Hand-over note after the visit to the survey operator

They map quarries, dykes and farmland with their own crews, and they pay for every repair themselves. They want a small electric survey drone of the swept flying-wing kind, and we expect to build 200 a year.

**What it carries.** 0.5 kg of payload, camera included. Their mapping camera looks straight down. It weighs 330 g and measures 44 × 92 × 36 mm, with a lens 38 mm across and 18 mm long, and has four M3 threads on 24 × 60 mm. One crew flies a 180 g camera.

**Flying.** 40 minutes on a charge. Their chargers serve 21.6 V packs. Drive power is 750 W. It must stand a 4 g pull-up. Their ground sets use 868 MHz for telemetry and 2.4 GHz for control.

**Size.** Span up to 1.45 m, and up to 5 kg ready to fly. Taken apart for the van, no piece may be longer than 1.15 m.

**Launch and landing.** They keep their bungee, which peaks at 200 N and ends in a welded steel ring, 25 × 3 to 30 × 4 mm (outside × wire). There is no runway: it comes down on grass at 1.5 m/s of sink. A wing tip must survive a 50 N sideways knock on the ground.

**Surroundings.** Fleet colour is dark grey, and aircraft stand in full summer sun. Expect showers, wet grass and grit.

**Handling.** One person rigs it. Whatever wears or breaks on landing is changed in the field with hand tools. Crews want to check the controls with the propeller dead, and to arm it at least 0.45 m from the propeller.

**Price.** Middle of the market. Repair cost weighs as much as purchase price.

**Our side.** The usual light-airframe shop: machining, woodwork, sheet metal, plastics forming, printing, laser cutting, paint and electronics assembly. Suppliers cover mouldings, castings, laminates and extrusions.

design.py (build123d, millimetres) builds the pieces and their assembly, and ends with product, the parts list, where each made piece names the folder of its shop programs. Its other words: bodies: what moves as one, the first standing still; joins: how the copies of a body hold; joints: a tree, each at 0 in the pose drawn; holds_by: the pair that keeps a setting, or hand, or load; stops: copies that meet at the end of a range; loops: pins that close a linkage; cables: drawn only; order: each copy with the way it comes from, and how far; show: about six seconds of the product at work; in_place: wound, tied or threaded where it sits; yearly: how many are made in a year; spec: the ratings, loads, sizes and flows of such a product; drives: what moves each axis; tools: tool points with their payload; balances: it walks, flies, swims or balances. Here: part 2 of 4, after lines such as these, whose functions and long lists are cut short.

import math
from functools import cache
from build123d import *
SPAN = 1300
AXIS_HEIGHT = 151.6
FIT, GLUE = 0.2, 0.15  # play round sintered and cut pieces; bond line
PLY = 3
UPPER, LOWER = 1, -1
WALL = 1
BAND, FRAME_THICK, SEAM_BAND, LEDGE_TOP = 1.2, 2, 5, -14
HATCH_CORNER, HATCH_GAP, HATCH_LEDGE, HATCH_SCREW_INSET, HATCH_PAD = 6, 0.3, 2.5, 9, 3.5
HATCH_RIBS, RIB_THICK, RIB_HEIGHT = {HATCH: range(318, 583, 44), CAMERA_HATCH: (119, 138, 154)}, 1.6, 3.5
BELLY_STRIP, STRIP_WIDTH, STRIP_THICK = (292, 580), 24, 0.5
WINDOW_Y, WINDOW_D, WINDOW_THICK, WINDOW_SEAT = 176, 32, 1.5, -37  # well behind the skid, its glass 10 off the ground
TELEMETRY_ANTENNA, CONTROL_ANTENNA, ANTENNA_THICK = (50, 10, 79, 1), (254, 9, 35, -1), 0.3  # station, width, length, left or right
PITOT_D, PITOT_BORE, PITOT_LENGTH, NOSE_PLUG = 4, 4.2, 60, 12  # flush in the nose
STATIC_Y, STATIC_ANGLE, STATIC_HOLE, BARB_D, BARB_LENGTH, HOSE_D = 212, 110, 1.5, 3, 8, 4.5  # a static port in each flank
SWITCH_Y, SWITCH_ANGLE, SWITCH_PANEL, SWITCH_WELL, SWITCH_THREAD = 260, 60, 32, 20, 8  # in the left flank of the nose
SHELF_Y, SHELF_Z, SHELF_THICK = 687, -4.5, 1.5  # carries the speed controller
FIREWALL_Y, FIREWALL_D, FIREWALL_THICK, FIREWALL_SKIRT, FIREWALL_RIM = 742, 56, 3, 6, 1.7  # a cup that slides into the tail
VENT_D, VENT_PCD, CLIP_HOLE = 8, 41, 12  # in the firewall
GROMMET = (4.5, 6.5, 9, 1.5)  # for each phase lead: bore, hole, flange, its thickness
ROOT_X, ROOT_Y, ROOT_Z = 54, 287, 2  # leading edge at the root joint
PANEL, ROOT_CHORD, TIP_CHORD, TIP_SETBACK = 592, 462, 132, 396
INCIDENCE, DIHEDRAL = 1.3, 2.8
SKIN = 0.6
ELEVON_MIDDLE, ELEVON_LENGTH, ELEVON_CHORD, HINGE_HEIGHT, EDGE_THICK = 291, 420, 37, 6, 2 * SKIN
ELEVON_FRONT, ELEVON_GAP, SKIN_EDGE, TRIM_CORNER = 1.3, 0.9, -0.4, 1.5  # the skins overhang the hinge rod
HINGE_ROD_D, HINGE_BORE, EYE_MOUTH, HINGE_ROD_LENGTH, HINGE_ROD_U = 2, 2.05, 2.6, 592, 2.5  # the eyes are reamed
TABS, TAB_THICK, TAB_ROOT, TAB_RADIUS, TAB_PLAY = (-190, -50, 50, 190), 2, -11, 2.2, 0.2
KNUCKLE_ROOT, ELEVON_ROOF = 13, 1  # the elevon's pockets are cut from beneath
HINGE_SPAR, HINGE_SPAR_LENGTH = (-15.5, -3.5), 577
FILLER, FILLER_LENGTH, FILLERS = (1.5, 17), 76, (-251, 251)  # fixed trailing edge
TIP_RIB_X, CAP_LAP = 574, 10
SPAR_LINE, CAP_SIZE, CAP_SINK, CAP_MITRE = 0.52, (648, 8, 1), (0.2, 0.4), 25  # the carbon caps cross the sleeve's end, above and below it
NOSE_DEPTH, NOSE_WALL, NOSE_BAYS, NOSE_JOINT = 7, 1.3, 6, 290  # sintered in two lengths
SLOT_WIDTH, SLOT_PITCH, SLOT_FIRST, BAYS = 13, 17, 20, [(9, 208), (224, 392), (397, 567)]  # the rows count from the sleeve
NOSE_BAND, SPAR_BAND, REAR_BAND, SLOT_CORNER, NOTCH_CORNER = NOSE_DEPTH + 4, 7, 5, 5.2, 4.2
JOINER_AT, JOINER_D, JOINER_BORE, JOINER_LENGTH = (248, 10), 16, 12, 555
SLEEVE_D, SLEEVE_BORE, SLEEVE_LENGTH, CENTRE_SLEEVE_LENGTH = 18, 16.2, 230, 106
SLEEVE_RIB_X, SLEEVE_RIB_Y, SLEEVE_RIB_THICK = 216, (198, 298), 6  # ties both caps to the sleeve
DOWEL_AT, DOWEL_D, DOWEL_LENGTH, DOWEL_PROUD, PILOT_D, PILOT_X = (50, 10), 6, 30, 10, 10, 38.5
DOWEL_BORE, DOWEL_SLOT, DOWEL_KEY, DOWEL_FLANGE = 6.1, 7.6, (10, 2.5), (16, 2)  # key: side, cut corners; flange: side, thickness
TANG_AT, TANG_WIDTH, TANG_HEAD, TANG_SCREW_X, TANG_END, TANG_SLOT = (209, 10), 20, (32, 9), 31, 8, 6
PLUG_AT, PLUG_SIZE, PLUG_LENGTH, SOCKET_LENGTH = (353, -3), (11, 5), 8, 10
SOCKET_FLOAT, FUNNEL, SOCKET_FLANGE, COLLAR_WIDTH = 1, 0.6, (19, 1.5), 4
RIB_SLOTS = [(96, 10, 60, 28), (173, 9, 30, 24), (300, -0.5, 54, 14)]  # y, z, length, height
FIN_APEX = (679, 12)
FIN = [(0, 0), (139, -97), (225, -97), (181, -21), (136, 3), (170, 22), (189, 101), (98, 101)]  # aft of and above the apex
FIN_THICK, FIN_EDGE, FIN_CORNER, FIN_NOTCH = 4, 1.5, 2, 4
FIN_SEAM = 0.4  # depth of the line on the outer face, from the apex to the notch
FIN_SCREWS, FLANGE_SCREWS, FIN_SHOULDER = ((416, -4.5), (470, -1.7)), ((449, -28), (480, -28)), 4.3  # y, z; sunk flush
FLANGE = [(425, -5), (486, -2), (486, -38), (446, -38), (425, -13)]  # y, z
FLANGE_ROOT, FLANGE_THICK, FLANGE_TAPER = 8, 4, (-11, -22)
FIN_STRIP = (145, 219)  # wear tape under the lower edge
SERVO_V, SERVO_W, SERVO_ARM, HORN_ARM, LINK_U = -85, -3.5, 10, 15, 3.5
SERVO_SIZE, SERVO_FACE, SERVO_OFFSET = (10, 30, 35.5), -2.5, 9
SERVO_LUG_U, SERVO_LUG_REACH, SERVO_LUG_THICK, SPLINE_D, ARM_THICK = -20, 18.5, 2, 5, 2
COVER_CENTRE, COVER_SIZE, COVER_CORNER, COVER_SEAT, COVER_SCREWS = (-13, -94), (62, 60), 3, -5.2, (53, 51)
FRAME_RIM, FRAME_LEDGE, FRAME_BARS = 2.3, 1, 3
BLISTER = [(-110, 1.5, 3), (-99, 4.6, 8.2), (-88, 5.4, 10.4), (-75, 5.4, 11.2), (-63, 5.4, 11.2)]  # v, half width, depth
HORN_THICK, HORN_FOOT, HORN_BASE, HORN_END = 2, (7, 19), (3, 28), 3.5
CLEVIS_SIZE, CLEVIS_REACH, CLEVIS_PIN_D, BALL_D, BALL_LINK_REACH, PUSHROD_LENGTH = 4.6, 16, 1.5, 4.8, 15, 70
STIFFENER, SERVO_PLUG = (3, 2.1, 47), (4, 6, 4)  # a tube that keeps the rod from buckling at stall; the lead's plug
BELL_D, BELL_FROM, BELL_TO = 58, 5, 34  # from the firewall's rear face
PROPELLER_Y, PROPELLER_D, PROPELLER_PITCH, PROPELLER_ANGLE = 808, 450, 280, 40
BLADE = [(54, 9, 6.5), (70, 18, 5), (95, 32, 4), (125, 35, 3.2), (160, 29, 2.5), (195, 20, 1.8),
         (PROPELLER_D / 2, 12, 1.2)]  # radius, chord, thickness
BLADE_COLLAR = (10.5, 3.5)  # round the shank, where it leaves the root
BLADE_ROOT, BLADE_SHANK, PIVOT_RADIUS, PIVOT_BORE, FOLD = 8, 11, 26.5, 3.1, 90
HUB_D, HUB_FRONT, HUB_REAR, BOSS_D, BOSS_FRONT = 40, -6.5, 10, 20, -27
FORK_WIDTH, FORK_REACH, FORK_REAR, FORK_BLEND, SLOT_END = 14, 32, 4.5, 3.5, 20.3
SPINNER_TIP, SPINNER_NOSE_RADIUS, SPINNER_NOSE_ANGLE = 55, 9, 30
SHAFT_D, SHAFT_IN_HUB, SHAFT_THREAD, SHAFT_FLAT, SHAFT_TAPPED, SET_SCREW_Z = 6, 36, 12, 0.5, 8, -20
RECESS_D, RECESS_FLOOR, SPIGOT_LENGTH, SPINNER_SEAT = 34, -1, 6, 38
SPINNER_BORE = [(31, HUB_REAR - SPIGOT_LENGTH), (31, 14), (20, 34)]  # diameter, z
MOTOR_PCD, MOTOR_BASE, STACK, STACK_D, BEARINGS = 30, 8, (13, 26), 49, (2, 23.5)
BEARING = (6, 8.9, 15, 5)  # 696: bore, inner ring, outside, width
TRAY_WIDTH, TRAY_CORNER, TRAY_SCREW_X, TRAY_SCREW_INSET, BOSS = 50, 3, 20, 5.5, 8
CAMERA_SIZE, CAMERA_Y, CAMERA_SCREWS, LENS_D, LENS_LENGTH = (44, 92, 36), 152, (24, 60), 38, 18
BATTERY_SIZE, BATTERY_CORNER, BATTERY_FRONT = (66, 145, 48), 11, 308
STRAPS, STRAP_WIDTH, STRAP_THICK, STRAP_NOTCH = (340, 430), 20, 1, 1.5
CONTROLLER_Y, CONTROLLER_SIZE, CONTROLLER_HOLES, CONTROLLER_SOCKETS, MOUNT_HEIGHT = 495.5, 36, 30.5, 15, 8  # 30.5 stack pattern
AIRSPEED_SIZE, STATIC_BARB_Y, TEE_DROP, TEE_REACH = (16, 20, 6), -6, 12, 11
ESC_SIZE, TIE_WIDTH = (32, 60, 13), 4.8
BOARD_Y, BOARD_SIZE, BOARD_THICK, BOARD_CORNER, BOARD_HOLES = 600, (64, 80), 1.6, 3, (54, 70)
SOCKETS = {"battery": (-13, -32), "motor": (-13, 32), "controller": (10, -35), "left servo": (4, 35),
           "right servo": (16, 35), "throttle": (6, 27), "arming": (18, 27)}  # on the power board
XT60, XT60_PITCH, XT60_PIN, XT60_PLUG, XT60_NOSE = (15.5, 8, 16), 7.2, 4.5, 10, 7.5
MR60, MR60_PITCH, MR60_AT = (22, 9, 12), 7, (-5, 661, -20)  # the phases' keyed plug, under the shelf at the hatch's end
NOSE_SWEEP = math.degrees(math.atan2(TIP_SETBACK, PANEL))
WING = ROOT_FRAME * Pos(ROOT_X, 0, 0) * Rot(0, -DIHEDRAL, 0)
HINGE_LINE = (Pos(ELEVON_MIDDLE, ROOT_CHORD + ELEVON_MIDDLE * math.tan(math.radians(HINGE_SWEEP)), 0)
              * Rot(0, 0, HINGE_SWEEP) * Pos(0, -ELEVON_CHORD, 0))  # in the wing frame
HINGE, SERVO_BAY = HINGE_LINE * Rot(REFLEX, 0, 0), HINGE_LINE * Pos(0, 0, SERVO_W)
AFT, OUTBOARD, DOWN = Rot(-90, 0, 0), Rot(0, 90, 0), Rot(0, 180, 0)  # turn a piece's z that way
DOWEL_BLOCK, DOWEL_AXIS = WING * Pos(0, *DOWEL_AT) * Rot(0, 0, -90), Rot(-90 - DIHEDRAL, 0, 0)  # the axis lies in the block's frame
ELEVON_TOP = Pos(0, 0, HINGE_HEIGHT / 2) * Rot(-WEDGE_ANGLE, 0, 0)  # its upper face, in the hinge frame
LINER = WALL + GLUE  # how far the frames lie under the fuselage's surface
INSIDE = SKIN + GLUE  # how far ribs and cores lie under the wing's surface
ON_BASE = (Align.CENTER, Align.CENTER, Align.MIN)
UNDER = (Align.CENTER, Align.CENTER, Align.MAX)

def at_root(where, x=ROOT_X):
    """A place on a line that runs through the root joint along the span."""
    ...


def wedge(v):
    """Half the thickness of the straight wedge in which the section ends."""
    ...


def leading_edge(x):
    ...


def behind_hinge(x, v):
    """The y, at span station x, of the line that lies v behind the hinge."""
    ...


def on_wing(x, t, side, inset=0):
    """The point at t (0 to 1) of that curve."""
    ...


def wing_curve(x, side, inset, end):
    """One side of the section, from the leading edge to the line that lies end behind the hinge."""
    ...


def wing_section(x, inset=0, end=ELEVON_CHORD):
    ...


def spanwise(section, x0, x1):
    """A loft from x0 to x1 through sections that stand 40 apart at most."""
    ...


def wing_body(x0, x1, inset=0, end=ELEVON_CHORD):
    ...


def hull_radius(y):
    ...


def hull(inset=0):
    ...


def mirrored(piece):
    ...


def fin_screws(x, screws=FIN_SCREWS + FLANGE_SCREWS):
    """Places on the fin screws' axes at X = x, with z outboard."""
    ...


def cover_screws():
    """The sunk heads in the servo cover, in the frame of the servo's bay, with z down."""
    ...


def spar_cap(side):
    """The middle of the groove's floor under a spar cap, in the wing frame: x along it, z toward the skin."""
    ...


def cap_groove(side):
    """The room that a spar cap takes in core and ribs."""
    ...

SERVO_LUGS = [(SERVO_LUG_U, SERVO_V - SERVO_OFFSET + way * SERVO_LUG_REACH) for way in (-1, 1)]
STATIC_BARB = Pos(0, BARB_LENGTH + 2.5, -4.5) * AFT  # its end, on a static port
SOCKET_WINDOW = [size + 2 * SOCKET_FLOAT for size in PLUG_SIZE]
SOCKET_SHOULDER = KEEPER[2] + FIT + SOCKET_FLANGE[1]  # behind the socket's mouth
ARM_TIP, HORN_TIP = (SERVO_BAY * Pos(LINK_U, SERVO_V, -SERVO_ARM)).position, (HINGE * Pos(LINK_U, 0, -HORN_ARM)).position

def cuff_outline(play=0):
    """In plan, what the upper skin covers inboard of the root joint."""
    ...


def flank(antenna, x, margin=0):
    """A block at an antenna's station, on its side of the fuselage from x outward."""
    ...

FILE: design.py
def make_power_board():
    with BuildPart() as board:
        with BuildSketch():
            RectangleRounded(*BOARD_SIZE, BOARD_CORNER)
            with GridLocations(*BOARD_HOLES, 2, 2):
                Circle(1.6, mode=Mode.SUBTRACT)
            with Locations(SOCKETS["battery"], SOCKETS["motor"]), GridLocations(XT60_PITCH, 0, 2, 1):
                Circle(XT60_PIN / 2, mode=Mode.SUBTRACT)
        extrude(amount=BOARD_THICK)
    return board.part


def tube(outside, bore, length, lead_in=0):
    with BuildPart() as piece:
        Cylinder(outside / 2, length)
        if lead_in:
            chamfer(piece.edges().filter_by(GeomType.CIRCLE), lead_in)
        if bore:
            Cylinder(bore / 2, length, mode=Mode.SUBTRACT)
    return piece.part


def make_centre_sleeve():
    return tube(SLEEVE_D, SLEEVE_BORE, CENTRE_SLEEVE_LENGTH)


# ---------------------------------------------------------------- Wing

def skin_section(x, side):
    outer, inner = (wing_curve(x, side, inset, ELEVON_CHORD) for inset in (0, SKIN))
    return Wire([*outer, Edge.make_line(outer[-1] @ 1, inner[-1] @ 1), *inner[::-1], Edge.make_line(inner[0] @ 0, outer[0] @ 0)])


def cover_outline(grow=0):
    """The servo cover in plan, in the frame of its bay."""
    with BuildSketch() as outline:
        with Locations(COVER_CENTRE):
            RectangleRounded(COVER_SIZE[0] + 2 * grow, COVER_SIZE[1] + 2 * grow, COVER_CORNER + grow)
    return outline.sketch


FLANGE_NOTCH = (FLANGE[0][0] - 1, FLANGE[1][0] + 1)


def skin_cutouts(side):
    """In plan, what is routed out of a formed skin."""
    with BuildSketch() as cutouts:
        if side == UPPER:
            with Locations((-20, ROOT_CHORD / 2)):
                Rectangle(40, ROOT_CHORD + 60)
            add(cuff_outline(), mode=Mode.SUBTRACT)
        else:
            add(cover_outline(HATCH_GAP).moved(HINGE_LINE))
            with Locations((PANEL, sum(FLANGE_NOTCH) / 2)):
                RectangleRounded(2 * FLANGE_ROOT + 1, FLANGE_NOTCH[1] - FLANGE_NOTCH[0], TRIM_CORNER)
        with Locations(HINGE_LINE * Pos(0, SKIN_EDGE + ELEVON_CHORD)):
            RectangleRounded(ELEVON_LENGTH + 2 * ELEVON_GAP, 2 * ELEVON_CHORD, TRIM_CORNER)
    return cutouts.sketch


@cache
def skin(side):
    with BuildPart() as sheet:
        add(spanwise(lambda x: skin_section(x, side), -25 if side == UPPER else 0, PANEL))
        extrude(skin_cutouts(side), amount=50, both=True, mode=Mode.SUBTRACT)
    return sheet.part


def make_left_upper_skin():
    return skin(UPPER)


def make_left_lower_skin():
    return skin(LOWER)


def make_right_upper_skin():
    return mirrored(skin(UPPER))


def make_right_lower_skin():
    return mirrored(skin(LOWER))


def nose_channel(x0, x1):
    """A length of the channel under the leading edge, with x along that edge. It is open aft, where its rims and ribs lie on the core."""
    unswept = Rot(0, 0, -NOSE_SWEEP)
    with BuildPart() as hollow:
        add(wing_body(x0 + RIB_THICK, x1 - RIB_THICK, INSIDE + NOSE_WALL, HINGE_SPAR[0]))
        with Locations(((x0 + x1) / 2, 0)), GridLocations((x1 - x0) / NOSE_BAYS, 0, NOSE_BAYS - 1, 1):
            Box(RIB_THICK, 2 * PANEL, 100, mode=Mode.SUBTRACT)
    with BuildPart() as channel:
        add(wing_body(x0, x1, INSIDE, HINGE_SPAR[0]).moved(unswept))
        split(bisect_by=Plane.XZ.offset(-NOSE_DEPTH))
        add(hollow.part.moved(unswept), mode=Mode.SUBTRACT)
    return channel.part


@cache
def make_left_inner_leading_edge():
    return nose_channel(PLY + GLUE, NOSE_JOINT - GLUE / 2)


@cache
def make_left_outer_leading_edge():
    return nose_channel(NOSE_JOINT + GLUE / 2, TIP_RIB_X - GLUE)


def make_right_inner_leading_edge():
    return mirrored(make_left_inner_leading_edge())


def make_right_outer_leading_edge():
    return mirrored(make_left_outer_leading_edge())


def core_slots():
    """In plan, the lightening slots: rows along the span, ahead of the spar and behind it."""
    def clear_of(line, band):
        """Two points of the line that lies a band and a corner's radius behind (+) or ahead of (-) a swept line."""
        shift = (band + math.copysign(SLOT_CORNER, band)) * math.hypot(PANEL, line(PANEL) - line(0)) / PANEL
        return [(x, line(x) + shift) for x in (0, PANEL)]

    def spar(x):
        return on_wing(x, SPAR_LINE, UPPER).Y

    (a, b), (c, d) = clear_of(leading_edge, NOSE_BAND), clear_of(spar, -SPAR_BAND)
    meet = (c[1] - a[1]) / (c[1] - a[1] + b[1] - d[1])
    fields = [[a, (meet * PANEL, a[1] + meet * (b[1] - a[1])), c],
              clear_of(spar, SPAR_BAND) + clear_of(lambda x: behind_hinge(x, HINGE_SPAR[0]), -REAR_BAND)[::-1]]
    bay = cover_outline(FRAME_RIM + REAR_BAND).moved(HINGE_LINE).bounding_box()
    with BuildSketch() as slots:
        for y in (*range(JOINER_AT[0] - SLOT_FIRST, 0, -SLOT_PITCH), JOINER_AT[0], *range(JOINER_AT[0] + SLOT_FIRST, ROOT_CHORD, SLOT_PITCH)):
            for x0, x1 in BAYS:
                beside_servo = x0 < ELEVON_MIDDLE < x1 and bay.min.Y < y + SLOT_WIDTH / 2 and y - SLOT_WIDTH / 2 < bay.max.Y
                inboard = [(x0, bay.min.X)] * (abs(y - PLUG_AT[0]) > SLOT_PITCH)  # the foam beside the servo's lead stays whole
                for start, end in inboard + [(bay.max.X, x1)] if beside_servo else [(x0, x1)]:
                    with Locations(((start + end) / 2, y)):
                        Rectangle(end - start - 2 * SLOT_CORNER, SLOT_WIDTH - 2 * SLOT_CORNER)
        add([Face(Wire.make_polygon(corners)) for corners in fields], mode=Mode.INTERSECT)
        offset(amount=SLOT_CORNER)
    return slots.sketch


def core_windows():
    """In plan, the openings right through the core: lightening slots, the sleeve rib's slot and the servo's bay."""
    with BuildSketch() as windows:
        add(core_slots())
        with Locations((SLEEVE_RIB_X, sum(SLEEVE_RIB_Y) / 2)):
            SlotCenterToCenter(SLEEVE_RIB_Y[1] - SLEEVE_RIB_Y[0], SLEEVE_RIB_THICK + 2 * GLUE, rotation=90)
        add(cover_outline(FRAME_RIM + FIT).moved(HINGE_LINE))
    return windows.sketch


def over_sleeve(x):
    """The height that just clears the sleeve, which falls outboard through the wing, at station x."""
    return round(JOINER_AT[1] + SLEEVE_D / 2 + FIT - x * math.tan(math.radians(DIHEDRAL)), 1)


# Channels from beneath, for the sleeve (in two steps) and servo lead, and pockets from the root end, for dowel block and tang:
# y, width, inboard and outboard end, height of the floor, depth below it
CHANNELS = [(JOINER_AT[0], SLEEVE_D + 0.6, -6, SLEEVE_LENGTH / 2, over_sleeve(0), 50),
            (JOINER_AT[0], SLEEVE_D + 0.6, SLEEVE_LENGTH / 2 - 15, SLEEVE_LENGTH + 5, over_sleeve(SLEEVE_LENGTH / 2 - 5), 50),
            (DOWEL_AT[0], DOWEL_FLANGE[0] + 1, -6, DOWEL_LENGTH - DOWEL_PROUD + 5, DOWEL_AT[1] + DOWEL_FLANGE[0] / 2 + FIT, DOWEL_FLANGE[0] + 1),
            (TANG_AT[0], TANG_HEAD[0] + 1, -6, 20, TANG_AT[1] + PLY / 2 + FIT, PLY + 2),
            (PLUG_AT[0], PLUG_SIZE[0] + 1, -6, BAYS[1][0] + 8, PLUG_AT[1] + PLUG_SIZE[1] / 2 + 0.5, 50),
            (PLUG_AT[0] + 3, SLOT_WIDTH, BAYS[1][0] + 2, ELEVON_MIDDLE - 20, PLUG_AT[1] + PLUG_SIZE[1] / 2 + 0.5, 50)]


@cache
def make_left_core():
    with BuildPart() as core:
        add(wing_body(PLY + GLUE, TIP_RIB_X - GLUE, INSIDE, HINGE_SPAR[0]))
        split(bisect_by=Plane.XZ.rotated((0, 0, NOSE_SWEEP)).offset(-NOSE_DEPTH - GLUE), keep=Keep.BOTTOM)
        add([cap_groove(UPPER), cap_groove(LOWER)], mode=Mode.SUBTRACT)
        extrude(core_windows(), amount=50, both=True, mode=Mode.SUBTRACT)
        for y, width, start, end, floor, depth in CHANNELS:
            with BuildSketch(Plane.XY.offset(floor)):
                with Locations(((start + end) / 2, y)):
                    RectangleRounded(end - start, width, NOTCH_CORNER)
            extrude(amount=-depth, mode=Mode.SUBTRACT)
    return core.part


def make_right_core():
    return mirrored(make_left_core())


@cache
def make_left_sleeve_strip():  # closes the sleeve's channel from beneath, and backs the lower skin there
    width, end = SLEEVE_D + 0.6 - 2 * GLUE, SLEEVE_RIB_X - SLEEVE_RIB_THICK / 2 - GLUE
    with BuildPart() as strip:
        add(wing_body(PLY + GLUE, TIP_RIB_X - GLUE, INSIDE, HINGE_SPAR[0]))
        with Locations((0, JOINER_AT[0])):
            Box(2 * end, width, 100, mode=Mode.INTERSECT)
        with Locations(WING.inverse() * at_root(JOINER_AT) * Pos(0, 0, -SLEEVE_D / 2 - FIT)):
            Box(2 * PANEL, 2 * width, 100, align=ON_BASE, mode=Mode.SUBTRACT)
        add(cap_groove(LOWER), mode=Mode.SUBTRACT)
    return strip.part


def make_right_sleeve_strip():
    return mirrored(make_left_sleeve_strip())


def rib_outline(x, thick, end):
    """In y and z, the inside of the skins at the outer face of a rib at station x, notched for the spar caps."""
    with BuildSketch() as outline:
        add(Plane.YZ.offset(x + thick / 2).to_local_coords(Face(wing_section(x + thick / 2, INSIDE, end))))
        for side in (UPPER, LOWER):
            cap = Plane(spar_cap(side))
            floor = cap.origin + cap.x_dir * ((x - cap.origin.X) / cap.x_dir.X)
            width = (CAP_SIZE[1] + 2 * FIT + thick * cap.x_dir.Y) / cap.x_dir.X
            with Locations((floor.Y, floor.Z + side * (2.5 - GLUE))):
                Rectangle(width, 5, mode=Mode.SUBTRACT)
    return outline.sketch


def dowel_key(play=0):
    """The dowel block's spigot: its upper corners are cut, so that it enters the rib only one way up."""
    side, corner = DOWEL_KEY
    with BuildSketch() as key:
        Rectangle(side + 2 * play, side + 2 * play)
        chamfer(key.vertices().group_by(Axis.Y)[-1], corner + 0.6 * play)
    return key.sketch


def make_dowel_block():  # y outboard from the root joint; its flange lies on the rib's back, and the dowel on the floor of its bore
    depth = DOWEL_LENGTH - DOWEL_PROUD
    with BuildPart() as block:
        with BuildSketch(Plane.XZ.offset(-PLY - GLUE)):
            RectangleRounded(DOWEL_FLANGE[0], DOWEL_FLANGE[0], 2)
        extrude(amount=-DOWEL_FLANGE[1])
        with BuildSketch(Plane.XZ.offset(-PLY - GLUE)):
            add(dowel_key())
        extrude(amount=PLY)
        chamfer(block.faces().sort_by(Axis.Y)[0].edges(), 0.4)
        with Locations(DOWEL_AXIS * Pos(0, 0, PLY + 1)):
            Cylinder(PILOT_D / 2, depth - PLY + 1, align=ON_BASE)
        with Locations(DOWEL_AXIS * DOWN):
            CounterSinkHole(DOWEL_BORE / 2, DOWEL_BORE / 2 + 0.6, depth, 90)
            Hole(1, DOWEL_LENGTH)  # lets the glue out
    return block.part


def make_root_rib():
    with BuildPart() as rib:
        with BuildSketch(Plane.YZ):
            add(rib_outline(PLY / 2, PLY, FILLER[1]))
            with Locations(JOINER_AT):
                Circle(SLEEVE_D / 2 + GLUE, mode=Mode.SUBTRACT)
            with Locations(DOWEL_AT):
                add(dowel_key(GLUE), mode=Mode.SUBTRACT)
            for where, (width, height) in ((TANG_AT, (TANG_WIDTH, PLY)), (PLUG_AT, PLUG_SIZE)):
                with Locations(where):
                    Rectangle(width + 2 * GLUE, height + 2 * GLUE, mode=Mode.SUBTRACT)
            for y, z, length, height in RIB_SLOTS:
                with Locations((y, z)):
                    SlotOverall(length, height, mode=Mode.SUBTRACT)
        extrude(amount=PLY / 2, both=True)
    return rib.part


def make_sleeve_rib():  # boxes the sleeve's outer end between the spar caps
    drop = SLEEVE_RIB_X * math.tan(math.radians(DIHEDRAL))
    with BuildPart() as rib:
        with BuildSketch(Plane.YZ):
            add(rib_outline(SLEEVE_RIB_X, SLEEVE_RIB_THICK, HINGE_SPAR[0]))
            with Locations((sum(SLEEVE_RIB_Y) / 2, 0)):
                Rectangle(SLEEVE_RIB_Y[1] - SLEEVE_RIB_Y[0], 100, mode=Mode.INTERSECT)
            with Locations((JOINER_AT[0], JOINER_AT[1] - drop)):
                Circle(SLEEVE_D / 2 + FIT, mode=Mode.SUBTRACT)
        extrude(amount=SLEEVE_RIB_THICK / 2, both=True)
    return rib.part


@cache
def make_left_tip_rib():  # with the ends of the spar caps let into it, and a flange that braces the fin under the wing
    seats = [WING.inverse() * place for place in fin_screws(SPAN / 2 - FIN_THICK)]
    backs = [(0, FLANGE_ROOT), (FLANGE_TAPER[0], FLANGE_ROOT), (FLANGE_TAPER[1], FLANGE_THICK), (-50, FLANGE_THICK)]
    face = Plane(seats[0])
    with BuildPart() as flange:
        with BuildSketch(Plane.YZ.offset(PANEL)) as outline:
            Polygon(*FLANGE[::-1], align=None)
            fillet([v for v in outline.vertices() if v.Y < FLANGE_TAPER[1]], 5)
        extrude(amount=2 * FLANGE_ROOT, both=True)
        with BuildSketch(Plane.XZ):
            Polygon(*[(face.origin.X + (face.origin.Z - z) * face.z_dir.Z / face.z_dir.X - thick / face.z_dir.X, z) for z, thick in backs],
                    (PANEL + 5, -50), (PANEL + 5, 0), align=None)
        extrude(amount=-PANEL, mode=Mode.INTERSECT)
    with BuildPart() as rib:
        add(wing_body(TIP_RIB_X, PANEL + 2, INSIDE, HINGE_SPAR[1]))
        with Locations(HINGE_LINE * Pos(0, HINGE_SPAR[0], 0)):
            Box(HINGE_SPAR_LENGTH + 2 * FIT, 20, 20, align=(Align.CENTER, Align.MIN, Align.CENTER), mode=Mode.SUBTRACT)
        add([cap_groove(UPPER), cap_groove(LOWER)], mode=Mode.SUBTRACT)
        add(flange.part)
        split(bisect_by=face, keep=Keep.BOTTOM)
        with Locations(*seats):
            Hole(1.7, 12)
        with Locations(*[seat * Pos(0, 0, -FIN_SHOULDER) for seat in seats[:len(FIN_SCREWS)]]):  # the inserts pull against a shoulder
            Cylinder(2, 20, align=UNDER, mode=Mode.SUBTRACT)
    return rib.part


def make_right_tip_rib():
    return mirrored(make_left_tip_rib())


def strip_section(front, rear, inset):
    """Corners of what lies inset under the wedge, between two lines along the hinge."""
    return [(v, side * (wedge(v) - inset)) for v, side in ((front, LOWER), (rear, LOWER), (rear, UPPER), (front, UPPER))]


HINGE_SPAR_SECTION = strip_section(HINGE_SPAR[0] + 2 * GLUE, HINGE_SPAR[1], INSIDE)
FILLER_SECTION = strip_section(*FILLER, INSIDE)
ELEVON_SECTION = strip_section(ELEVON_FRONT, ELEVON_CHORD, 0)


def make_hinge_spar():
    with BuildPart() as spar:
        with BuildSketch(Plane.YZ):
            Polygon(*HINGE_SPAR_SECTION, align=None)
        extrude(amount=HINGE_SPAR_LENGTH / 2, both=True)
        with Locations(*[(u, 0) for u in TABS]):
            Box(TAB_THICK + FIT, -2 * TAB_ROOT, 20, mode=Mode.SUBTRACT)
    return spar.part


def make_edge_filler():
    with BuildPart() as filler:
        with BuildSketch(Plane.YZ):
            Polygon(*FILLER_SECTION, align=None)
        extrude(amount=FILLER_LENGTH / 2, both=True)
    return filler.part


EYE_MOUTHS = [Pos(TAB_THICK / 2, 0, 0) * OUTBOARD, Pos(-TAB_THICK / 2, 0, 0) * Rot(0, -90, 0)]


def make_hinge_tab():  # its shank bears on the floor of its slot, and is flush with both faces of the spar
    with BuildPart() as tab:
        with BuildSketch(Plane.YZ):
            Circle(TAB_RADIUS)
            Polygon(*[(TAB_ROOT, side * (wedge(TAB_ROOT) - INSIDE)) for side in (UPPER, LOWER)], (0, -TAB_RADIUS), (0, TAB_RADIUS), align=None)
        extrude(amount=TAB_THICK / 2, both=True)
        with Locations(*EYE_MOUTHS):
            CounterSinkHole(HINGE_BORE / 2, EYE_MOUTH / 2, TAB_THICK, 90)
    return tab.part


def make_hinge_knuckle():  # the elevon's half of a hinge; the roof and the end of its pocket locate it
    low, high = ([(v, side * wedge(v) - depth) for v in (ELEVON_FRONT, KNUCKLE_ROOT)] for side, depth in ((LOWER, -0.7), (UPPER, ELEVON_ROOF + GLUE)))
    with BuildPart() as knuckle:
        with BuildSketch(Plane.YZ):
            Circle(TAB_RADIUS)
            Polygon((0, -TAB_RADIUS), *low, *high[::-1], (0, high[0][1]), align=None)
        extrude(amount=TAB_THICK / 2, both=True)
        with Locations(*EYE_MOUTHS):
            CounterSinkHole(HINGE_BORE / 2, EYE_MOUTH / 2, TAB_THICK, 90)
    return knuckle.part


def make_wing_sleeve():
    return tube(SLEEVE_D, SLEEVE_BORE, SLEEVE_LENGTH)


def make_sleeve_plug():  # closes the sleeve; its pad keeps the joiner centred
    with BuildPart() as plug:
        Cylinder((SLEEVE_BORE - FIT) / 2, PLY, align=UNDER)
    return plug.part


def make_wing_tang():  # its head lies behind the root rib
    shoulder = ROOT_X + PLY - FIT - TANG_SCREW_X
    with BuildPart() as tang:
        with BuildSketch() as outline:
            with Locations((0, (shoulder - TANG_END) / 2)):
                Rectangle(TANG_WIDTH, shoulder + TANG_END)
            chamfer(outline.vertices().group_by(Axis.Y)[0], 4)
            with Locations((0, shoulder + TANG_HEAD[1] / 2)):
                Rectangle(*TANG_HEAD)
            SlotOverall(TANG_SLOT, 4.5, rotation=90, mode=Mode.SUBTRACT)
        extrude(amount=PLY)
    return tang.part


def fin_outline():
    with BuildSketch() as outline:
        Polygon(*FIN, align=None)
        notch = outline.vertices().sort_by_distance(FIN[4])
        fillet(notch[1:], FIN_CORNER)
        fillet(outline.vertices().sort_by_distance(FIN[4])[0], FIN_NOTCH)
    return outline.sketch


FIN_PLACE = Pos(SPAN / 2 - FIN_THICK / 2, *FIN_APEX)
FIN_HOLES = [FIN_PLACE.inverse() * place for place in fin_screws(SPAN / 2)]


@cache
def make_left_fin():
    with BuildPart() as fin:
        with BuildSketch(Plane.YZ):
            add(fin_outline())
        extrude(amount=FIN_THICK / 2, both=True)
        fillet(fin.faces().filter_by(Plane.YZ).edges(), FIN_EDGE)
        with Locations(*FIN_HOLES):
            CounterSinkHole(1.7, 3.4, FIN_THICK, 90)
        with BuildSketch(Plane((FIN_THICK / 2, 0, 0), x_dir=(1, 0, 0), z_dir=(0, *FIN[4]))):
            RegularPolygon(FIN_SEAM, 4)
        extrude(amount=math.hypot(*FIN[4]) + FIN_NOTCH, mode=Mode.SUBTRACT)
    return fin.part


def make_fin_strip():  # folded round the fin's lower edge, from its middle
    with BuildPart() as strip:
        with BuildSketch(Plane.XZ):
            with Locations((0, FIN_THICK)):
                for grow, mode in ((STRIP_THICK + 0.05, Mode.ADD), (0.05, Mode.SUBTRACT)):
                    RectangleRounded(FIN_THICK + 2 * grow, 2 * (FIN_THICK + grow), FIN_EDGE + grow, mode=mode)
            Rectangle(2 * FIN_THICK, 2 * FIN_EDGE, mode=Mode.INTERSECT)
        extrude(amount=(FIN_STRIP[1] - FIN_STRIP[0]) / 2, both=True)
    return strip.part


def make_right_fin():
    return mirrored(make_left_fin())


# ---------------------------------------------------------------- Elevons and their drive

KNUCKLES = [u - math.copysign(TAB_THICK + TAB_PLAY, u) for u in TABS]  # each lies beside its tab, toward the middle
POCKET_WIDTH = TAB_THICK + FIT
# Pockets in the elevon's underside: u, and v of their ends
POCKETS = [(0, HORN_FOOT[0] - 1.5, HORN_FOOT[1] + 1.5), *[(u, -1, KNUCKLE_ROOT + POCKET_WIDTH / 2) for u in KNUCKLES]]
NOTCH_WIDTH, NOTCH_END = TAB_THICK + 1, TAB_RADIUS + 1.3  # room for the tabs' eyes


def make_elevon():
    with BuildPart() as elevon:
        with BuildSketch(Plane.YZ):
            Polygon(*ELEVON_SECTION, align=None)
        extrude(amount=ELEVON_LENGTH / 2, both=True)
        with BuildSketch(Plane(ELEVON_TOP).offset(-ELEVON_ROOF)):
            for u, front, rear in POCKETS:
                with Locations((u, (front + rear) / 2)):
                    SlotOverall(rear - front, POCKET_WIDTH, rotation=90)
            with Locations(*[(u, 0) for u in TABS]):
                RectangleRounded(NOTCH_WIDTH, 2 * NOTCH_END, 1)
        extrude(amount=-10, mode=Mode.SUBTRACT)
    return elevon.part


def make_horn():
    base = [(v, -wedge(v) - 0.05) for v in (HORN_BASE[1], HORN_FOOT[1], HORN_FOOT[0], HORN_BASE[0])]
    top = [(v, wedge(v) - ELEVON_ROOF - GLUE) for v in HORN_FOOT[::-1]]
    with BuildPart() as horn:
        with BuildSketch(Plane.YZ) as outline:
            Polygon((-HORN_END - 2, -HORN_ARM - HORN_END), (HORN_END, -HORN_ARM - HORN_END), (HORN_BASE[1], base[0][1] - 2),
                    *base[:2], *top, *base[2:], align=None)
            fillet(outline.vertices().group_by(Axis.Y)[0], HORN_END - 0.5)
            with Locations((0, -HORN_ARM)):
                Circle(1.1, mode=Mode.SUBTRACT)
        extrude(amount=HORN_THICK / 2, both=True)
    return horn.part


def around_servo(inset):
    """The wing round the servo's bay, in that bay's frame."""
    return wing_body(ELEVON_MIDDLE - 50, ELEVON_MIDDLE + 50, inset, HINGE_SPAR[0]).moved(SERVO_BAY.inverse())

@cache
def make_left_servo_frame():
    screws = [(p.position.X, p.position.Y) for p in cover_screws()]
    with BuildPart() as frame:
        with BuildSketch():
            add(cover_outline(FRAME_RIM))
            add(cover_outline(-FRAME_LEDGE), mode=Mode.SUBTRACT)
            with Locations(*screws):
                RectangleRounded(8, 8, 2)
        extrude(amount=30, both=True)
        with BuildSketch(Plane.XY.offset(SERVO_LUG_THICK / 2)):  # seats of the servo's lugs
            with Locations((SERVO_LUG_U, COVER_CENTRE[1])):
                Rectangle(7, COVER_SIZE[1])
            with Locations((SERVO_LUG_U, SERVO_V - SERVO_OFFSET)):
                Rectangle(10, SERVO_SIZE[1] + 2 * FIT, mode=Mode.SUBTRACT)
        extrude(amount=30)
        with BuildSketch(Plane.XY.offset(SERVO_SIZE[0] / 2 + 1)):  # bars, which back the upper skin as closely as the core's webs do
            with Locations(COVER_CENTRE), GridLocations(0, COVER_SIZE[1] / (FRAME_BARS + 1), 1, FRAME_BARS):
                Rectangle(COVER_SIZE[0], RIB_THICK)
        extrude(amount=30)
        add(around_servo(INSIDE), mode=Mode.INTERSECT)
        with BuildSketch(Plane.XY.offset(COVER_SEAT)):
            add(cover_outline(HATCH_GAP))
        extrude(amount=-10, mode=Mode.SUBTRACT)
        with Locations(*[(u, v, COVER_SEAT) for u, v in screws]):
            Cylinder(1.5, 7, align=ON_BASE, mode=Mode.SUBTRACT)
        with Locations(*[(u, v, SERVO_LUG_THICK / 2) for u, v in SERVO_LUGS]):
            Cylinder(1.5, 5.5, align=ON_BASE, mode=Mode.SUBTRACT)
        with Locations(Pos(COVER_CENTRE[0] - COVER_SIZE[0] / 2, SERVO_V - SERVO_OFFSET, 0)):  # way of the lead
            Box(10, PLUG_SIZE[0] + 1, PLUG_SIZE[1] + 1, mode=Mode.SUBTRACT)
    return frame.part


def make_right_servo_frame():
    return mirrored(make_left_servo_frame())


def blister(rows, wall=0):
    with BuildPart() as body:
        for v, half, depth in rows:
            with BuildSketch(Plane.XZ.offset(-v)):
                with Locations((LINK_U, COVER_SEAT - 0.3)):
                    Ellipse(depth - wall, half - wall, rotation=90)
        loft()
    return body.part


@cache
def make_left_servo_cover():
    with BuildPart() as cover:
        add(around_servo(0))
        add(blister(BLISTER))
        with BuildSketch(Plane.XY.offset(COVER_SEAT)):
            add(cover_outline())
        extrude(amount=-20, mode=Mode.INTERSECT)
        add(blister(BLISTER, WALL).split(Plane((0, BLISTER[1][0], 0), z_dir=(0, 1, 0))), mode=Mode.SUBTRACT)
        with Locations(*cover_screws()):
            CounterSinkHole(1.2, 2.3, 6, 90)
    return cover.part


def make_right_servo_cover():
    return mirrored(make_left_servo_cover())


# ---------------------------------------------------------------- Hub and spinner, about the propeller's plane, z aft

HUB_PROFILE = [(BOSS_D / 2 - 0.5, BOSS_FRONT), (BOSS_D / 2, BOSS_FRONT + 0.5), (BOSS_D / 2, HUB_FRONT - 5),
               (BOSS_D / 2 + 5, HUB_FRONT), (FORK_REACH, HUB_FRONT), (FORK_REACH, FORK_REAR), (HUB_D / 2, FORK_REAR),
               (HUB_D / 2, HUB_REAR)]
SET_SCREW = Rot(0, 0, 90) * Pos(0, 0, SET_SCREW_Z) * OUTBOARD  # on the shaft's flat
PIVOTS = [Rot(0, 0, angle) * Pos(PIVOT_RADIUS, 0, 0) for angle in (0, 180)]


def hub_outline():
    """Drum and forks, seen along the shaft."""
    with BuildSketch() as outline:
        Circle(HUB_D / 2)
        Rectangle(2 * FORK_REACH + 20, FORK_WIDTH)
        fillet([v for v in outline.vertices() if abs(v.X) < HUB_D / 2], FORK_BLEND)
    return outline.sketch


def make_hub():
    with BuildPart() as hub:
        with BuildSketch(Plane.XZ):
            Polygon((0, BOSS_FRONT), *HUB_PROFILE, (RECESS_D / 2 + 0.5, HUB_REAR), (RECESS_D / 2, HUB_REAR - 0.5),
                    (RECESS_D / 2, RECESS_FLOOR), (0, RECESS_FLOOR), align=None)
        revolve(axis=Axis.Z)
        extrude(hub_outline(), amount=40, both=True, mode=Mode.INTERSECT)
        # slots for the 8 mm blade roots; their floors stop the blades as they open
        with BuildSketch(Plane.XY.offset(-BLADE_ROOT / 2)):
            with PolarLocations(SLOT_END + 10, 2):
                RectangleRounded(20, BLADE_ROOT + FIT, 2)
        extrude(amount=20, mode=Mode.SUBTRACT)
        with Locations(*[place * AFT for place in PIVOTS]):
            Cylinder(PIVOT_BORE / 2, FORK_WIDTH, mode=Mode.SUBTRACT)
        # shaft bore, and M4 for the set screw; a lock nut in the recess clamps the hub against the shaft's shoulder
        with Locations(Pos(0, 0, BOSS_FRONT) * DOWN):
            CounterSinkHole(SHAFT_D / 2, SHAFT_D / 2 + 0.4, SHAFT_IN_HUB, 90)
        with Locations(SET_SCREW):
            Cylinder(2, BOSS_D, align=ON_BASE, mode=Mode.SUBTRACT)
    return hub.part


def spinner_meridian():
    """Nose arc and flank arc, from the tip to the base, in radius and z."""
    with BuildLine() as meridian:
        nose = CenterArc((0, SPINNER_TIP - SPINNER_NOSE_RADIUS), SPINNER_NOSE_RADIUS, 90, SPINNER_NOSE_ANGLE - 90)
        TangentArc(nose @ 1, (HUB_D / 2, HUB_REAR), tangent=nose % 1)
    return meridian.edges()


SPIGOT_D = RECESS_D - 0.06


def make_spinner():
    foot = HUB_REAR - SPIGOT_LENGTH
    with BuildPart() as spinner:
        with BuildSketch(Plane.XZ):
            with BuildLine():
                add(spinner_meridian())
                Polyline((HUB_D / 2, HUB_REAR), (SPIGOT_D / 2, HUB_REAR), (SPIGOT_D / 2, foot + 0.5), (SPIGOT_D / 2 - 0.5, foot),
                         *[(d / 2, z) for d, z in SPINNER_BORE], (0, SPINNER_BORE[-1][1]), (0, SPINNER_TIP))
            make_face()
        revolve(axis=Axis.Z)
        with Locations((0, 0, SPINNER_TIP)):
            CounterBoreHole(1.7, 3, SPINNER_TIP - SPINNER_SEAT, SPINNER_TIP)
    return spinner.part


# ---------------------------------------------------------------- Bought units

def make_blade():
    half = BLADE_ROOT / 2
    with BuildPart() as blade:
        with BuildSketch(Plane.YZ.offset(BLADE_SHANK - 1)):
            Ellipse(half - 0.2, half - 0.3, rotation=45)
        for radius, chord, thick in BLADE:
            with BuildSketch(Plane.YZ.offset(radius - PIVOT_RADIUS)):
                Ellipse(chord / 2, thick / 2, rotation=math.degrees(math.atan2(PROPELLER_PITCH, math.tau * radius)))
        loft()
        with Locations(Pos(BLADE_SHANK - 0.5, 0, 0) * OUTBOARD):
            Cylinder(BLADE_COLLAR[0] / 2, BLADE_COLLAR[1], align=ON_BASE)
        with BuildSketch(Plane.XZ) as root:
            with Locations((-half, 0)):
                Rectangle(BLADE_SHANK + half, BLADE_ROOT, align=(Align.MIN, Align.CENTER))
            fillet(root.vertices().group_by(Axis.X)[0].sort_by(Axis.Y)[0], half)
            fillet(root.vertices().group_by(Axis.X)[0].sort_by(Axis.Y)[-1], 2.5)
            Circle(PIVOT_BORE / 2, mode=Mode.SUBTRACT)
        extrude(amount=half, both=True)
    return blade.part


def make_motor_stator():  # 12 wound teeth on a bearing tube
    middle, high = sum(STACK) / 2, STACK[1] - STACK[0]
    with BuildPart() as stator:
        with BuildSketch():
            Circle(MOTOR_PCD / 2 + 5)
            with PolarLocations(VENT_PCD / 2, 4):
                Circle(VENT_D / 2 + 1, mode=Mode.SUBTRACT)
            with PolarLocations(MOTOR_PCD / 2, 4, 45):
                Circle(2, mode=Mode.SUBTRACT)
        extrude(amount=MOTOR_BASE)
        Cylinder(BEARING[2] / 2 + 2, BEARINGS[1] + BEARING[3], align=ON_BASE)
        with BuildSketch(Plane.XY.offset(STACK[0])):
            Circle(STACK_D / 2)
            Circle(STACK_D / 2 - 1.5, mode=Mode.SUBTRACT)
            with PolarLocations(STACK_D / 2, 12, 15):
                Rectangle(5, 2, mode=Mode.SUBTRACT)
            Circle(14.5)
            with PolarLocations(18.5, 12):
                Rectangle(10, 3.5)
        extrude(amount=high)
        with Locations((0, 0, middle)), PolarLocations(18.5, 12):
            Box(7, 7, high + 5)
        Cylinder(BEARING[2] / 2 - 1, 80, mode=Mode.SUBTRACT)
        with Locations((0, 0, BEARINGS[0] + BEARING[3])):
            Cylinder(BEARING[2] / 2, 20, align=UNDER, mode=Mode.SUBTRACT)
        with Locations((0, 0, BEARINGS[1])):
            Cylinder(BEARING[2] / 2, 20, align=ON_BASE, mode=Mode.SUBTRACT)
    return stator.part


SHOULDER = PROPELLER_Y + BOSS_FRONT - FIREWALL_Y - FIREWALL_THICK  # of the shaft, from the motor's face
SHAFT_END = SHOULDER + SHAFT_IN_HUB


def make_motor_rotor():  # bell with 14 magnets, and a 6 mm shaft with a flat; its end is threaded M6 and tapped M3
    r, clip, rear = BELL_D / 2, BEARING[1] / 2 - FIT, BEARINGS[1] + BEARING[3]
    with BuildPart() as rotor:
        with BuildSketch(Plane.XZ):
            Polygon((0, 0), (clip, 0), (clip, BEARINGS[0]), (SHAFT_D / 2, BEARINGS[0]), (SHAFT_D / 2, rear), (clip, rear),
                    (clip, BELL_TO - 3), (r - 1.5, BELL_TO - 3), (r - 1.5, BELL_FROM), (r - 0.4, BELL_FROM), (r, BELL_FROM + 0.4),
                    (r, BELL_TO - 1.5), (r - 1.5, BELL_TO), (BOSS_D / 2, BELL_TO), (BOSS_D / 2 - 2, SHOULDER), (SHAFT_D / 2, SHOULDER),
                    (SHAFT_D / 2, SHAFT_END - 0.5), (SHAFT_D / 2 - 0.5, SHAFT_END), (0, SHAFT_END), align=None)
        revolve(axis=Axis.Z)
        with Locations((0, 0, sum(STACK) / 2)), PolarLocations(STACK_D / 2 + 2, 14):
            Box(3, 9, STACK[1] - STACK[0])
        with Locations((0, 0, BELL_TO)), PolarLocations(18, 6):
            Hole(6, 3.5)
        with Locations((0, SHAFT_D - SHAFT_FLAT, SHOULDER + SET_SCREW_Z - BOSS_FRONT)):
            Box(SHAFT_D, SHAFT_D, 8, mode=Mode.SUBTRACT)
        with Locations((0, 0, SHAFT_END)):
            Hole(1.5, SHAFT_TAPPED)
    return rotor.part


def make_spar_cap():
    with BuildPart() as cap:
        with BuildSketch():
            Trapezoid(*CAP_SIZE[:2], 90 - CAP_MITRE)
        extrude(amount=CAP_SIZE[2])
    return cap.part


SERVO_SOCKET = Pos(0, -SERVO_OFFSET, -SERVO_SIZE[2])


def make_servo():  # z along the shaft from the case's face, x through its thickness
    with BuildPart() as case:
        with Locations((0, -SERVO_OFFSET, 0)):
            Box(*SERVO_SIZE, align=UNDER)
        fillet(case.edges().filter_by(Axis.Z), 1)
        with BuildSketch(Plane.YZ):
            with Locations((-SERVO_OFFSET, SERVO_LUG_U - SERVO_FACE)):
                SlotCenterToCenter(2 * SERVO_LUG_REACH, 6)
                with GridLocations(2 * SERVO_LUG_REACH, 0, 2, 1):
                    Circle(1.1, mode=Mode.SUBTRACT)
        extrude(amount=SERVO_LUG_THICK / 2, both=True)
        Cylinder(SPLINE_D / 2 + 0.03, 6, align=UNDER, mode=Mode.SUBTRACT)
        with Locations(SERVO_SOCKET):
            Box(SERVO_PLUG[0] - 1, SERVO_PLUG[1] - 1, 3, align=ON_BASE, mode=Mode.SUBTRACT)
    return case.part


def make_servo_plug():
    with BuildPart() as plug:
        Box(*SERVO_PLUG, align=UNDER)
        Box(SERVO_PLUG[0] - 0.98, SERVO_PLUG[1] - 0.98, 2.8, align=ON_BASE)
    return plug.part


ARM_FACE = LINK_U + ARM_THICK / 2 - SERVO_FACE  # the arm's outer face, from the servo's


def make_servo_output():  # 5 mm spline
    with BuildPart() as shaft:
        with Locations((0, 0, ARM_FACE - ARM_THICK)):
            Cylinder(SPLINE_D / 2, ARM_FACE - ARM_THICK + 5.9, align=UNDER)
            Hole(1, 6)
    return shaft.part


def make_servo_arm():
    with BuildPart() as arm:
        with BuildSketch(Plane.XY.offset(ARM_FACE - ARM_THICK)):
            with Locations((0, SERVO_ARM / 2)):
                SlotCenterToCenter(SERVO_ARM, 4.6, rotation=90)
            Circle(4)
            Circle(1.1, mode=Mode.SUBTRACT)
            with Locations((0, SERVO_ARM)):
                Circle(CLEVIS_PIN_D / 2 + 0.025, mode=Mode.SUBTRACT)
        extrude(amount=ARM_THICK)
        with BuildSketch(Plane.XY.offset(ARM_FACE - ARM_THICK)):
            Circle(4)
            Circle(SPLINE_D / 2, mode=Mode.SUBTRACT)
        extrude(amount=-4)
    return arm.part


def make_clevis():  # z along the rod from the pin
    with BuildPart() as clevis:
        with Locations((0, 0, CLEVIS_REACH)):
            Box(CLEVIS_SIZE, CLEVIS_SIZE, CLEVIS_REACH + 2.5, align=UNDER)
            chamfer(clevis.edges().filter_by(Axis.Z), 0.6)
            Hole(1, CLEVIS_REACH / 2)
        Box(2 * CLEVIS_SIZE, ARM_THICK + FIT, CLEVIS_REACH, mode=Mode.SUBTRACT)
        Cylinder(CLEVIS_PIN_D / 2, 10, rotation=(90, 0, 0), mode=Mode.SUBTRACT)
    return clevis.part


def make_ball_link():
    with BuildPart() as link:
        Cylinder(BALL_D / 2 + 1.2, 2.6, rotation=(90, 0, 0))
        with Locations(Pos(0, 0, -BALL_LINK_REACH) * DOWN):
            Cylinder(2, BALL_LINK_REACH - 3, align=UNDER)
            Hole(1, 10)
        Sphere(BALL_D / 2 + 0.03, mode=Mode.SUBTRACT)
    return link.part


def make_link_ball():
    with BuildPart() as ball:
        Sphere(BALL_D / 2)
        Box(BALL_D, BALL_D, 3.6, mode=Mode.INTERSECT)
        Cylinder(1.7, LINK_U - HORN_THICK / 2, align=UNDER)
        Hole(1.05, 5)
    return ball.part


def make_root_socket():  # keyed and flanged, three poles; z outboard from its mouth
    with BuildPart() as socket:
        Box(*PLUG_SIZE, SOCKET_LENGTH - 1, align=UNDER)
        with Locations((0, 0, -SOCKET_SHOULDER)):
            Box(SOCKET_FLANGE[0], PLUG_SIZE[1], SOCKET_FLANGE[1], align=ON_BASE)
        extrude(plug_nose(0.1), amount=-5.5, mode=Mode.SUBTRACT)
        with BuildSketch():
            Rectangle(*[size - 2 + 2 * FUNNEL for size in PLUG_SIZE])
        extrude(amount=-2 * FUNNEL, taper=30, mode=Mode.SUBTRACT)
    return socket.part


def make_socket_collar():
    with BuildPart() as collar:
        Box(*SOCKET_WINDOW, COLLAR_WIDTH, align=UNDER)
        Box(*PLUG_SIZE, COLLAR_WIDTH, align=UNDER, mode=Mode.SUBTRACT)
    return collar.part


def plug_nose(play=0):
    with BuildSketch() as nose:
        Rectangle(PLUG_SIZE[0] - 2 + play, PLUG_SIZE[1] - 2 + play)
        chamfer(nose.vertices().group_by(Axis.Y)[-1], 1)
    return nose.sketch


def make_root_plug():
    with BuildPart() as plug:
        with Locations((0, 0, 0.5)):
            Box(*PLUG_SIZE, PLUG_LENGTH, align=ON_BASE)
        extrude(plug_nose().moved(Pos(0, 0, 0.5)), amount=-5.5)
        chamfer(plug.faces().sort_by(Axis.Z)[0].edges(), FUNNEL - 0.1)
    return plug.part


def xt60_outline(inset=0):
    with BuildSketch() as outline:
        Rectangle(XT60[0] - 2 * inset, XT60[1] - 2 * inset)
        chamfer(outline.vertices().group_by(Axis.X)[0], 2.5 - inset / 2)
    return outline.sketch


def xt60_socket(male):
    with BuildPart() as socket:
        if male:
            extrude(xt60_outline(), amount=XT60[2])
            extrude(xt60_outline(0.8).moved(Pos(0, 0, XT60[2])), amount=-XT60_NOSE - 0.5, mode=Mode.SUBTRACT)
        else:
            extrude(xt60_outline(), amount=XT60[2] - XT60_NOSE)
            extrude(xt60_outline(0.78), amount=XT60[2])
        with GridLocations(XT60_PITCH, 0, 2, 1):
            Cylinder(XT60_PIN / 2 - 0.1, 3, align=UNDER)
    return socket.part


def make_battery_socket():  # XT60 male: its pins stand in a shroud
    return xt60_socket(True)


def make_motor_socket():  # XT60 female: its nose enters the plug's shroud
    return xt60_socket(False)


def make_power_plug():  # XT60 female with a side outlet, on the battery's lead
    with BuildPart() as plug:
        extrude(xt60_outline(), amount=XT60_PLUG)
        extrude(xt60_outline(0.78), amount=-XT60_NOSE)
    return plug.part


def make_motor_plug():  # XT60 male with a side outlet, on the speed controller's lead
    with BuildPart() as plug:
        extrude(xt60_outline().moved(Pos(0, 0, -XT60_NOSE)), amount=XT60_NOSE + XT60_PLUG)
        extrude(xt60_outline(0.8).moved(Pos(0, 0, 0.5)), amount=-XT60_NOSE - 0.5, mode=Mode.SUBTRACT)
    return plug.part


def mr60_outline(inset=0):
    with BuildSketch() as outline:
        Rectangle(MR60[0] - 2 * inset, MR60[1] - 2 * inset)
        chamfer(outline.vertices().group_by(Axis.X)[-1].sort_by(Axis.Y)[0], 2.5 - inset / 2)
    return outline.sketch


def make_phase_socket():  # MR60 male, on the motor's leads; z aft from its mouth
    with BuildPart() as socket:
        extrude(mr60_outline(), amount=MR60[2])
        extrude(mr60_outline(0.8), amount=XT60_NOSE + 0.5, mode=Mode.SUBTRACT)
    return socket.part


def make_phase_plug():  # MR60 female, on the speed controller's leads
    with BuildPart() as plug:
        extrude(mr60_outline(), amount=-MR60[2])
        extrude(mr60_outline(0.78), amount=XT60_NOSE)
    return plug.part


def module(size, corner, sockets=()):
    """A cased unit standing on z = 0, with sockets (x, y, z, then their sizes) standing out of it."""
    with BuildPart() as unit:
        with BuildSketch():
            RectangleRounded(size[0], size[1], corner)
        extrude(amount=size[2])
        for socket in sockets:
            with Locations(socket[:3]):
                Box(*socket[3:])
    return unit.part


def make_battery():
    with BuildPart() as pack:
        with BuildSketch(Plane.XZ):
            RectangleRounded(BATTERY_SIZE[0], BATTERY_SIZE[2], BATTERY_CORNER)
        extrude(amount=BATTERY_SIZE[1] / 2, both=True)
        fillet(pack.faces().filter_by(Plane.XZ).edges(), 2)
    return pack.part


def make_battery_strap():  # round the pack and over the tray
    half, top, bottom = BATTERY_SIZE[0] / 2 + 0.05, BATTERY_SIZE[2] / 2 + PLY, -BATTERY_SIZE[2] / 2
    notch = TRAY_WIDTH / 2 - STRAP_NOTCH + 0.1
    knee = top - (half - notch)
    with BuildPart() as strap:
        with BuildSketch(Plane.XZ) as loop:
            Polygon((-half, bottom), (half, bottom), (half, knee), (notch, top), (-notch, top), (-half, knee), align=None)
            fillet([v for v in loop.vertices() if v.Y < top - 1], BATTERY_CORNER - 0.5)
            inside = loop.face()
            offset(amount=STRAP_THICK)
            add(inside, mode=Mode.SUBTRACT)
        extrude(amount=STRAP_WIDTH / 2, both=True)
    return strap.part


def make_camera():  # hangs from z = 0 and looks down
    with BuildPart() as camera:
        Box(*CAMERA_SIZE, align=UNDER)
        fillet(camera.edges().filter_by(Axis.Z), 4)
        with GridLocations(*CAMERA_SCREWS, 2, 2):
            Hole(1.5, 7)
        with Locations(Pos(0, WINDOW_Y - CAMERA_Y, -CAMERA_SIZE[2] - LENS_LENGTH) * DOWN):
            Cylinder(LENS_D / 2, LENS_LENGTH, align=UNDER)
            Hole(LENS_D / 2 - 6, 2)
        with Locations((0, CAMERA_SIZE[1] / 2, -21)):
            Box(10, 6, 5)
        with Locations((0, -CAMERA_SIZE[1] / 3, -CAMERA_SIZE[2])):  # slot of the memory card
            Box(24, 3, 4, mode=Mode.SUBTRACT)
    return camera.part


def make_flight_controller():  # board, shield can, and sockets that face the hatch along all four edges
    with BuildPart() as controller:
        with BuildSketch():
            RectangleRounded(CONTROLLER_SIZE, CONTROLLER_SIZE, 2.5)
            with GridLocations(CONTROLLER_HOLES, CONTROLLER_HOLES, 2, 2):
                Circle(1.6, mode=Mode.SUBTRACT)
        extrude(amount=-BOARD_THICK)
        Box(20, 14, 4, align=ON_BASE)
        Box(20, 20, BOARD_THICK + 3, align=UNDER)
        with PolarLocations(CONTROLLER_SOCKETS, 4):
            Box(5, 18, BOARD_THICK + 4.4, align=UNDER)
    return controller.part


def make_soft_mount():  # M3 stud above, M3 thread below
    with BuildPart() as mount:
        Cylinder(3, MOUNT_HEIGHT, align=UNDER)
        Cylinder(1.5, 8, align=ON_BASE)
        with Locations(Pos(0, 0, -MOUNT_HEIGHT) * DOWN):
            Hole(1.5, 5.5)
    return mount.part


def make_speed_controller():  # with a finned heat sink
    with BuildPart() as esc:
        add(module(ESC_SIZE, 2))
        with Locations((0, 0, ESC_SIZE[2])), GridLocations(4, 0, 7, 1):
            Box(2, ESC_SIZE[1], 6, mode=Mode.SUBTRACT)
    return esc.part


def make_grommet():
    bore, hole, flange, thick = GROMMET
    with BuildPart() as grommet:
        with Locations((0, 0, -thick), (0, 0, FIREWALL_THICK)):
            Cylinder(flange / 2, thick, align=ON_BASE)
        Cylinder(hole / 2, FIREWALL_THICK, align=ON_BASE)
        Cylinder(bore / 2, 4 * FIREWALL_THICK, mode=Mode.SUBTRACT)
    return grommet.part


def make_cable_tie():  # round speed controller, shelf and phase socket
    half, low = ESC_SIZE[0] / 2, MR60_AT[2] - MR60[1] / 2 - SHELF_Z
    with BuildPart() as tie:
        with BuildSketch(Plane.XZ) as loop:
            Polygon((-half, low), (MR60_AT[0] + MR60[0] / 2, low), (half, -2 * SHELF_THICK), (half, ESC_SIZE[2]), (-half, ESC_SIZE[2]), align=None)
            inside = loop.face()
            offset(amount=1)
            add(inside, mode=Mode.SUBTRACT)
        extrude(amount=TIE_WIDTH / 2, both=True)
    return tie.part


def make_satellite_receiver():  # patch antenna on top
    return module((26, 26, 6), 2, [(0, 0, 7.5, 22, 22, 4), (0, 13, 3, 10, 6, 4)])


def make_airspeed_sensor():  # hangs from z = 0; the pitot's barb points to the right, the static barb down
    width, length, high = AIRSPEED_SIZE
    with BuildPart() as sensor:
        Box(*AIRSPEED_SIZE, align=UNDER)
        with Locations((0, length / 2, -high / 2 - 0.5)):
            Box(8, 6, 4)
        with Locations(Pos(-width / 2, 0, -high / 2 - 0.5) * Rot(0, -90, 0), Pos(0, STATIC_BARB_Y, -high) * DOWN):
            Cylinder(BARB_D / 2, BARB_LENGTH, align=ON_BASE)
            Cylinder(STATIC_HOLE / 2, BARB_LENGTH, align=ON_BASE, mode=Mode.SUBTRACT)
    return sensor.part


def make_pitot_tube():  # with a barb for its hose
    with BuildPart() as pitot:
        Cylinder(PITOT_D / 2, PITOT_LENGTH, align=ON_BASE)
        Cylinder(BARB_D / 2, PITOT_LENGTH + BARB_LENGTH, align=ON_BASE)
        Hole(1)
    return pitot.part


def make_static_port():  # z outward from its flange; the stem ends flush with the shell, and the barb points aft
    with BuildPart() as port:
        Cylinder(PITOT_D / 2, WALL + 0.25, align=ON_BASE)
        Cylinder(4.5, 1, align=UNDER)
        Cylinder(2.5, 7, align=UNDER)
        with Locations(STATIC_BARB):
            Cylinder(BARB_D / 2, BARB_LENGTH + 2.5, align=UNDER)
            Hole(STATIC_HOLE / 2, BARB_LENGTH + 2.5)
        with Locations((0, 0, WALL + 0.25)):
            Hole(0.5, 6)
    return port.part


def make_static_tee():  # pushed over the sensor's barb; it hangs from z = 0
    with BuildPart() as tee:
        Cylinder(BARB_D / 2 + 1.5, TEE_DROP + 3, align=UNDER)
        with Locations(Pos(0, 0, -TEE_DROP) * OUTBOARD):
            Cylinder(BARB_D / 2, 2 * TEE_REACH)
            Hole(STATIC_HOLE / 2)
        Hole(BARB_D / 2 - 0.02, TEE_DROP)
    return tee.part


def make_telemetry_radio():  # coaxial socket forward
    return module((24, 44, 8), 2, [(7, -22, 4.5, 5, 6, 5), (0, 22, 4.5, 10, 6, 4)])


def make_control_receiver():  # coaxial socket forward
    return module((14, 18, 4), 1, [(-3, -9, 3.5, 3, 3, 3), (3, 9, 3.5, 6, 3, 3)])


def antenna_radius(antenna):
    return hull_radius(antenna[0]) - LINER - BAND - ANTENNA_THICK


def dipole(antenna):
    """A printed foil, stuck round the inside of a frame's band."""
    radius = antenna_radius(antenna)
    with BuildPart() as foil:
        add(flank(antenna, radius * math.cos(antenna[2] / 2 / radius)))
        add(hull(LINER + BAND + 0.05), mode=Mode.INTERSECT)
        add(hull(LINER + BAND + 0.05 + ANTENNA_THICK), mode=Mode.SUBTRACT)
    return foil.part


def make_telemetry_antenna():
    return dipole(TELEMETRY_ANTENNA)


def make_control_antenna():
    return dipole(CONTROL_ANTENNA)


def make_arming_switch():  # z out of the panel's inner face
    with BuildPart() as switch:
        Cylinder(6, 13, align=UNDER)
        Cylinder(SWITCH_THREAD / 2, 7, align=ON_BASE)
        Cylinder(2.5, 10, align=ON_BASE)
    return switch.part


# ---------------------------------------------------------------- Standard parts, plain

HEADS = {"ISO4762": {2: (3.8, 2), 3: (5.5, 3), 4: (7, 4)}, "ISO7380": {3: (5.7, 1.65), 4: (7.6, 2.2)}, "ISO7045": {2: (4, 1.6)},
         "ISO10642": {2: (4.48, 1.24), 3: (6.72, 1.86)}}  # diameter and height


def make_screw(standard, d, length):
    head, high = HEADS[standard][d]
    shank = [(0, -length), (0.38 * d, -length), (d / 2, 0.12 * d - length)]
    if standard == "ISO10642":
        top, crown = 0, [(d / 2, -high), (head / 2, 0)]
    else:
        land, flat = (0.9 * high, 0.45 * head) if standard == "ISO4762" else (0.3 * high, 0.25 * head)
        top, crown = high, [(d / 2, 0), (head / 2, 0), (head / 2, land), (flat, high)]
    with BuildPart() as screw:
        with BuildSketch(Plane.XZ):
            Polygon(*shank, *crown, (0, top), align=None)
        revolve(axis=Axis.Z)
        with BuildSketch(Plane.XY.offset(top)):
            RegularPolygon(d / 3, 6, major_radius=False)
        extrude(amount=-0.55 * high, mode=Mode.SUBTRACT)
    return screw.part


def make_nut(d, flats, high, collar=0):
    with BuildPart() as nut:
        with BuildSketch():
            RegularPolygon(flats / 2, 6, major_radius=False)
        extrude(amount=high)
        if collar:
            Cylinder(0.45 * flats, high + collar, align=ON_BASE)
        Hole(d / 2)
    return nut.part


def hanging(d, length, bore=0):
    """A rod, set screw or insert, from z = 0 down."""
    with BuildPart() as piece:
        Cylinder(d / 2, length, align=UNDER)
        if bore:
            Hole(bore / 2)
    return piece.part


def standing(d, length, bore=0):
    """A pin, disc or bearing ring, from z = 0 up."""
    with BuildPart() as piece:
        Cylinder(d / 2, length, align=ON_BASE)
        if bore:
            Hole(bore / 2)
    return piece.part


# ---------------------------------------------------------------- Assembly

FLIGHT = Pos(0, 0, AXIS_HEIGHT)
FORWARD, INBOARD = Rot(90, 0, 0), Rot(0, -90, 0)
FLAP, BAY, NOSE_LINE = WING * HINGE, WING * SERVO_BAY, WING * Rot(0, 0, NOSE_SWEEP)
SERVO = BAY * Pos(SERVO_FACE, SERVO_V, 0) * OUTBOARD
LINK = WING * Plane(ARM_TIP, x_dir=Plane(HINGE).x_dir.cross(HORN_TIP - ARM_TIP), z_dir=HORN_TIP - ARM_TIP).location
BALL = FLAP * Pos(LINK_U, 0, -HORN_ARM) * OUTBOARD
JOINER_END = at_root(JOINER_AT, JOINER_LENGTH / 2) * OUTBOARD
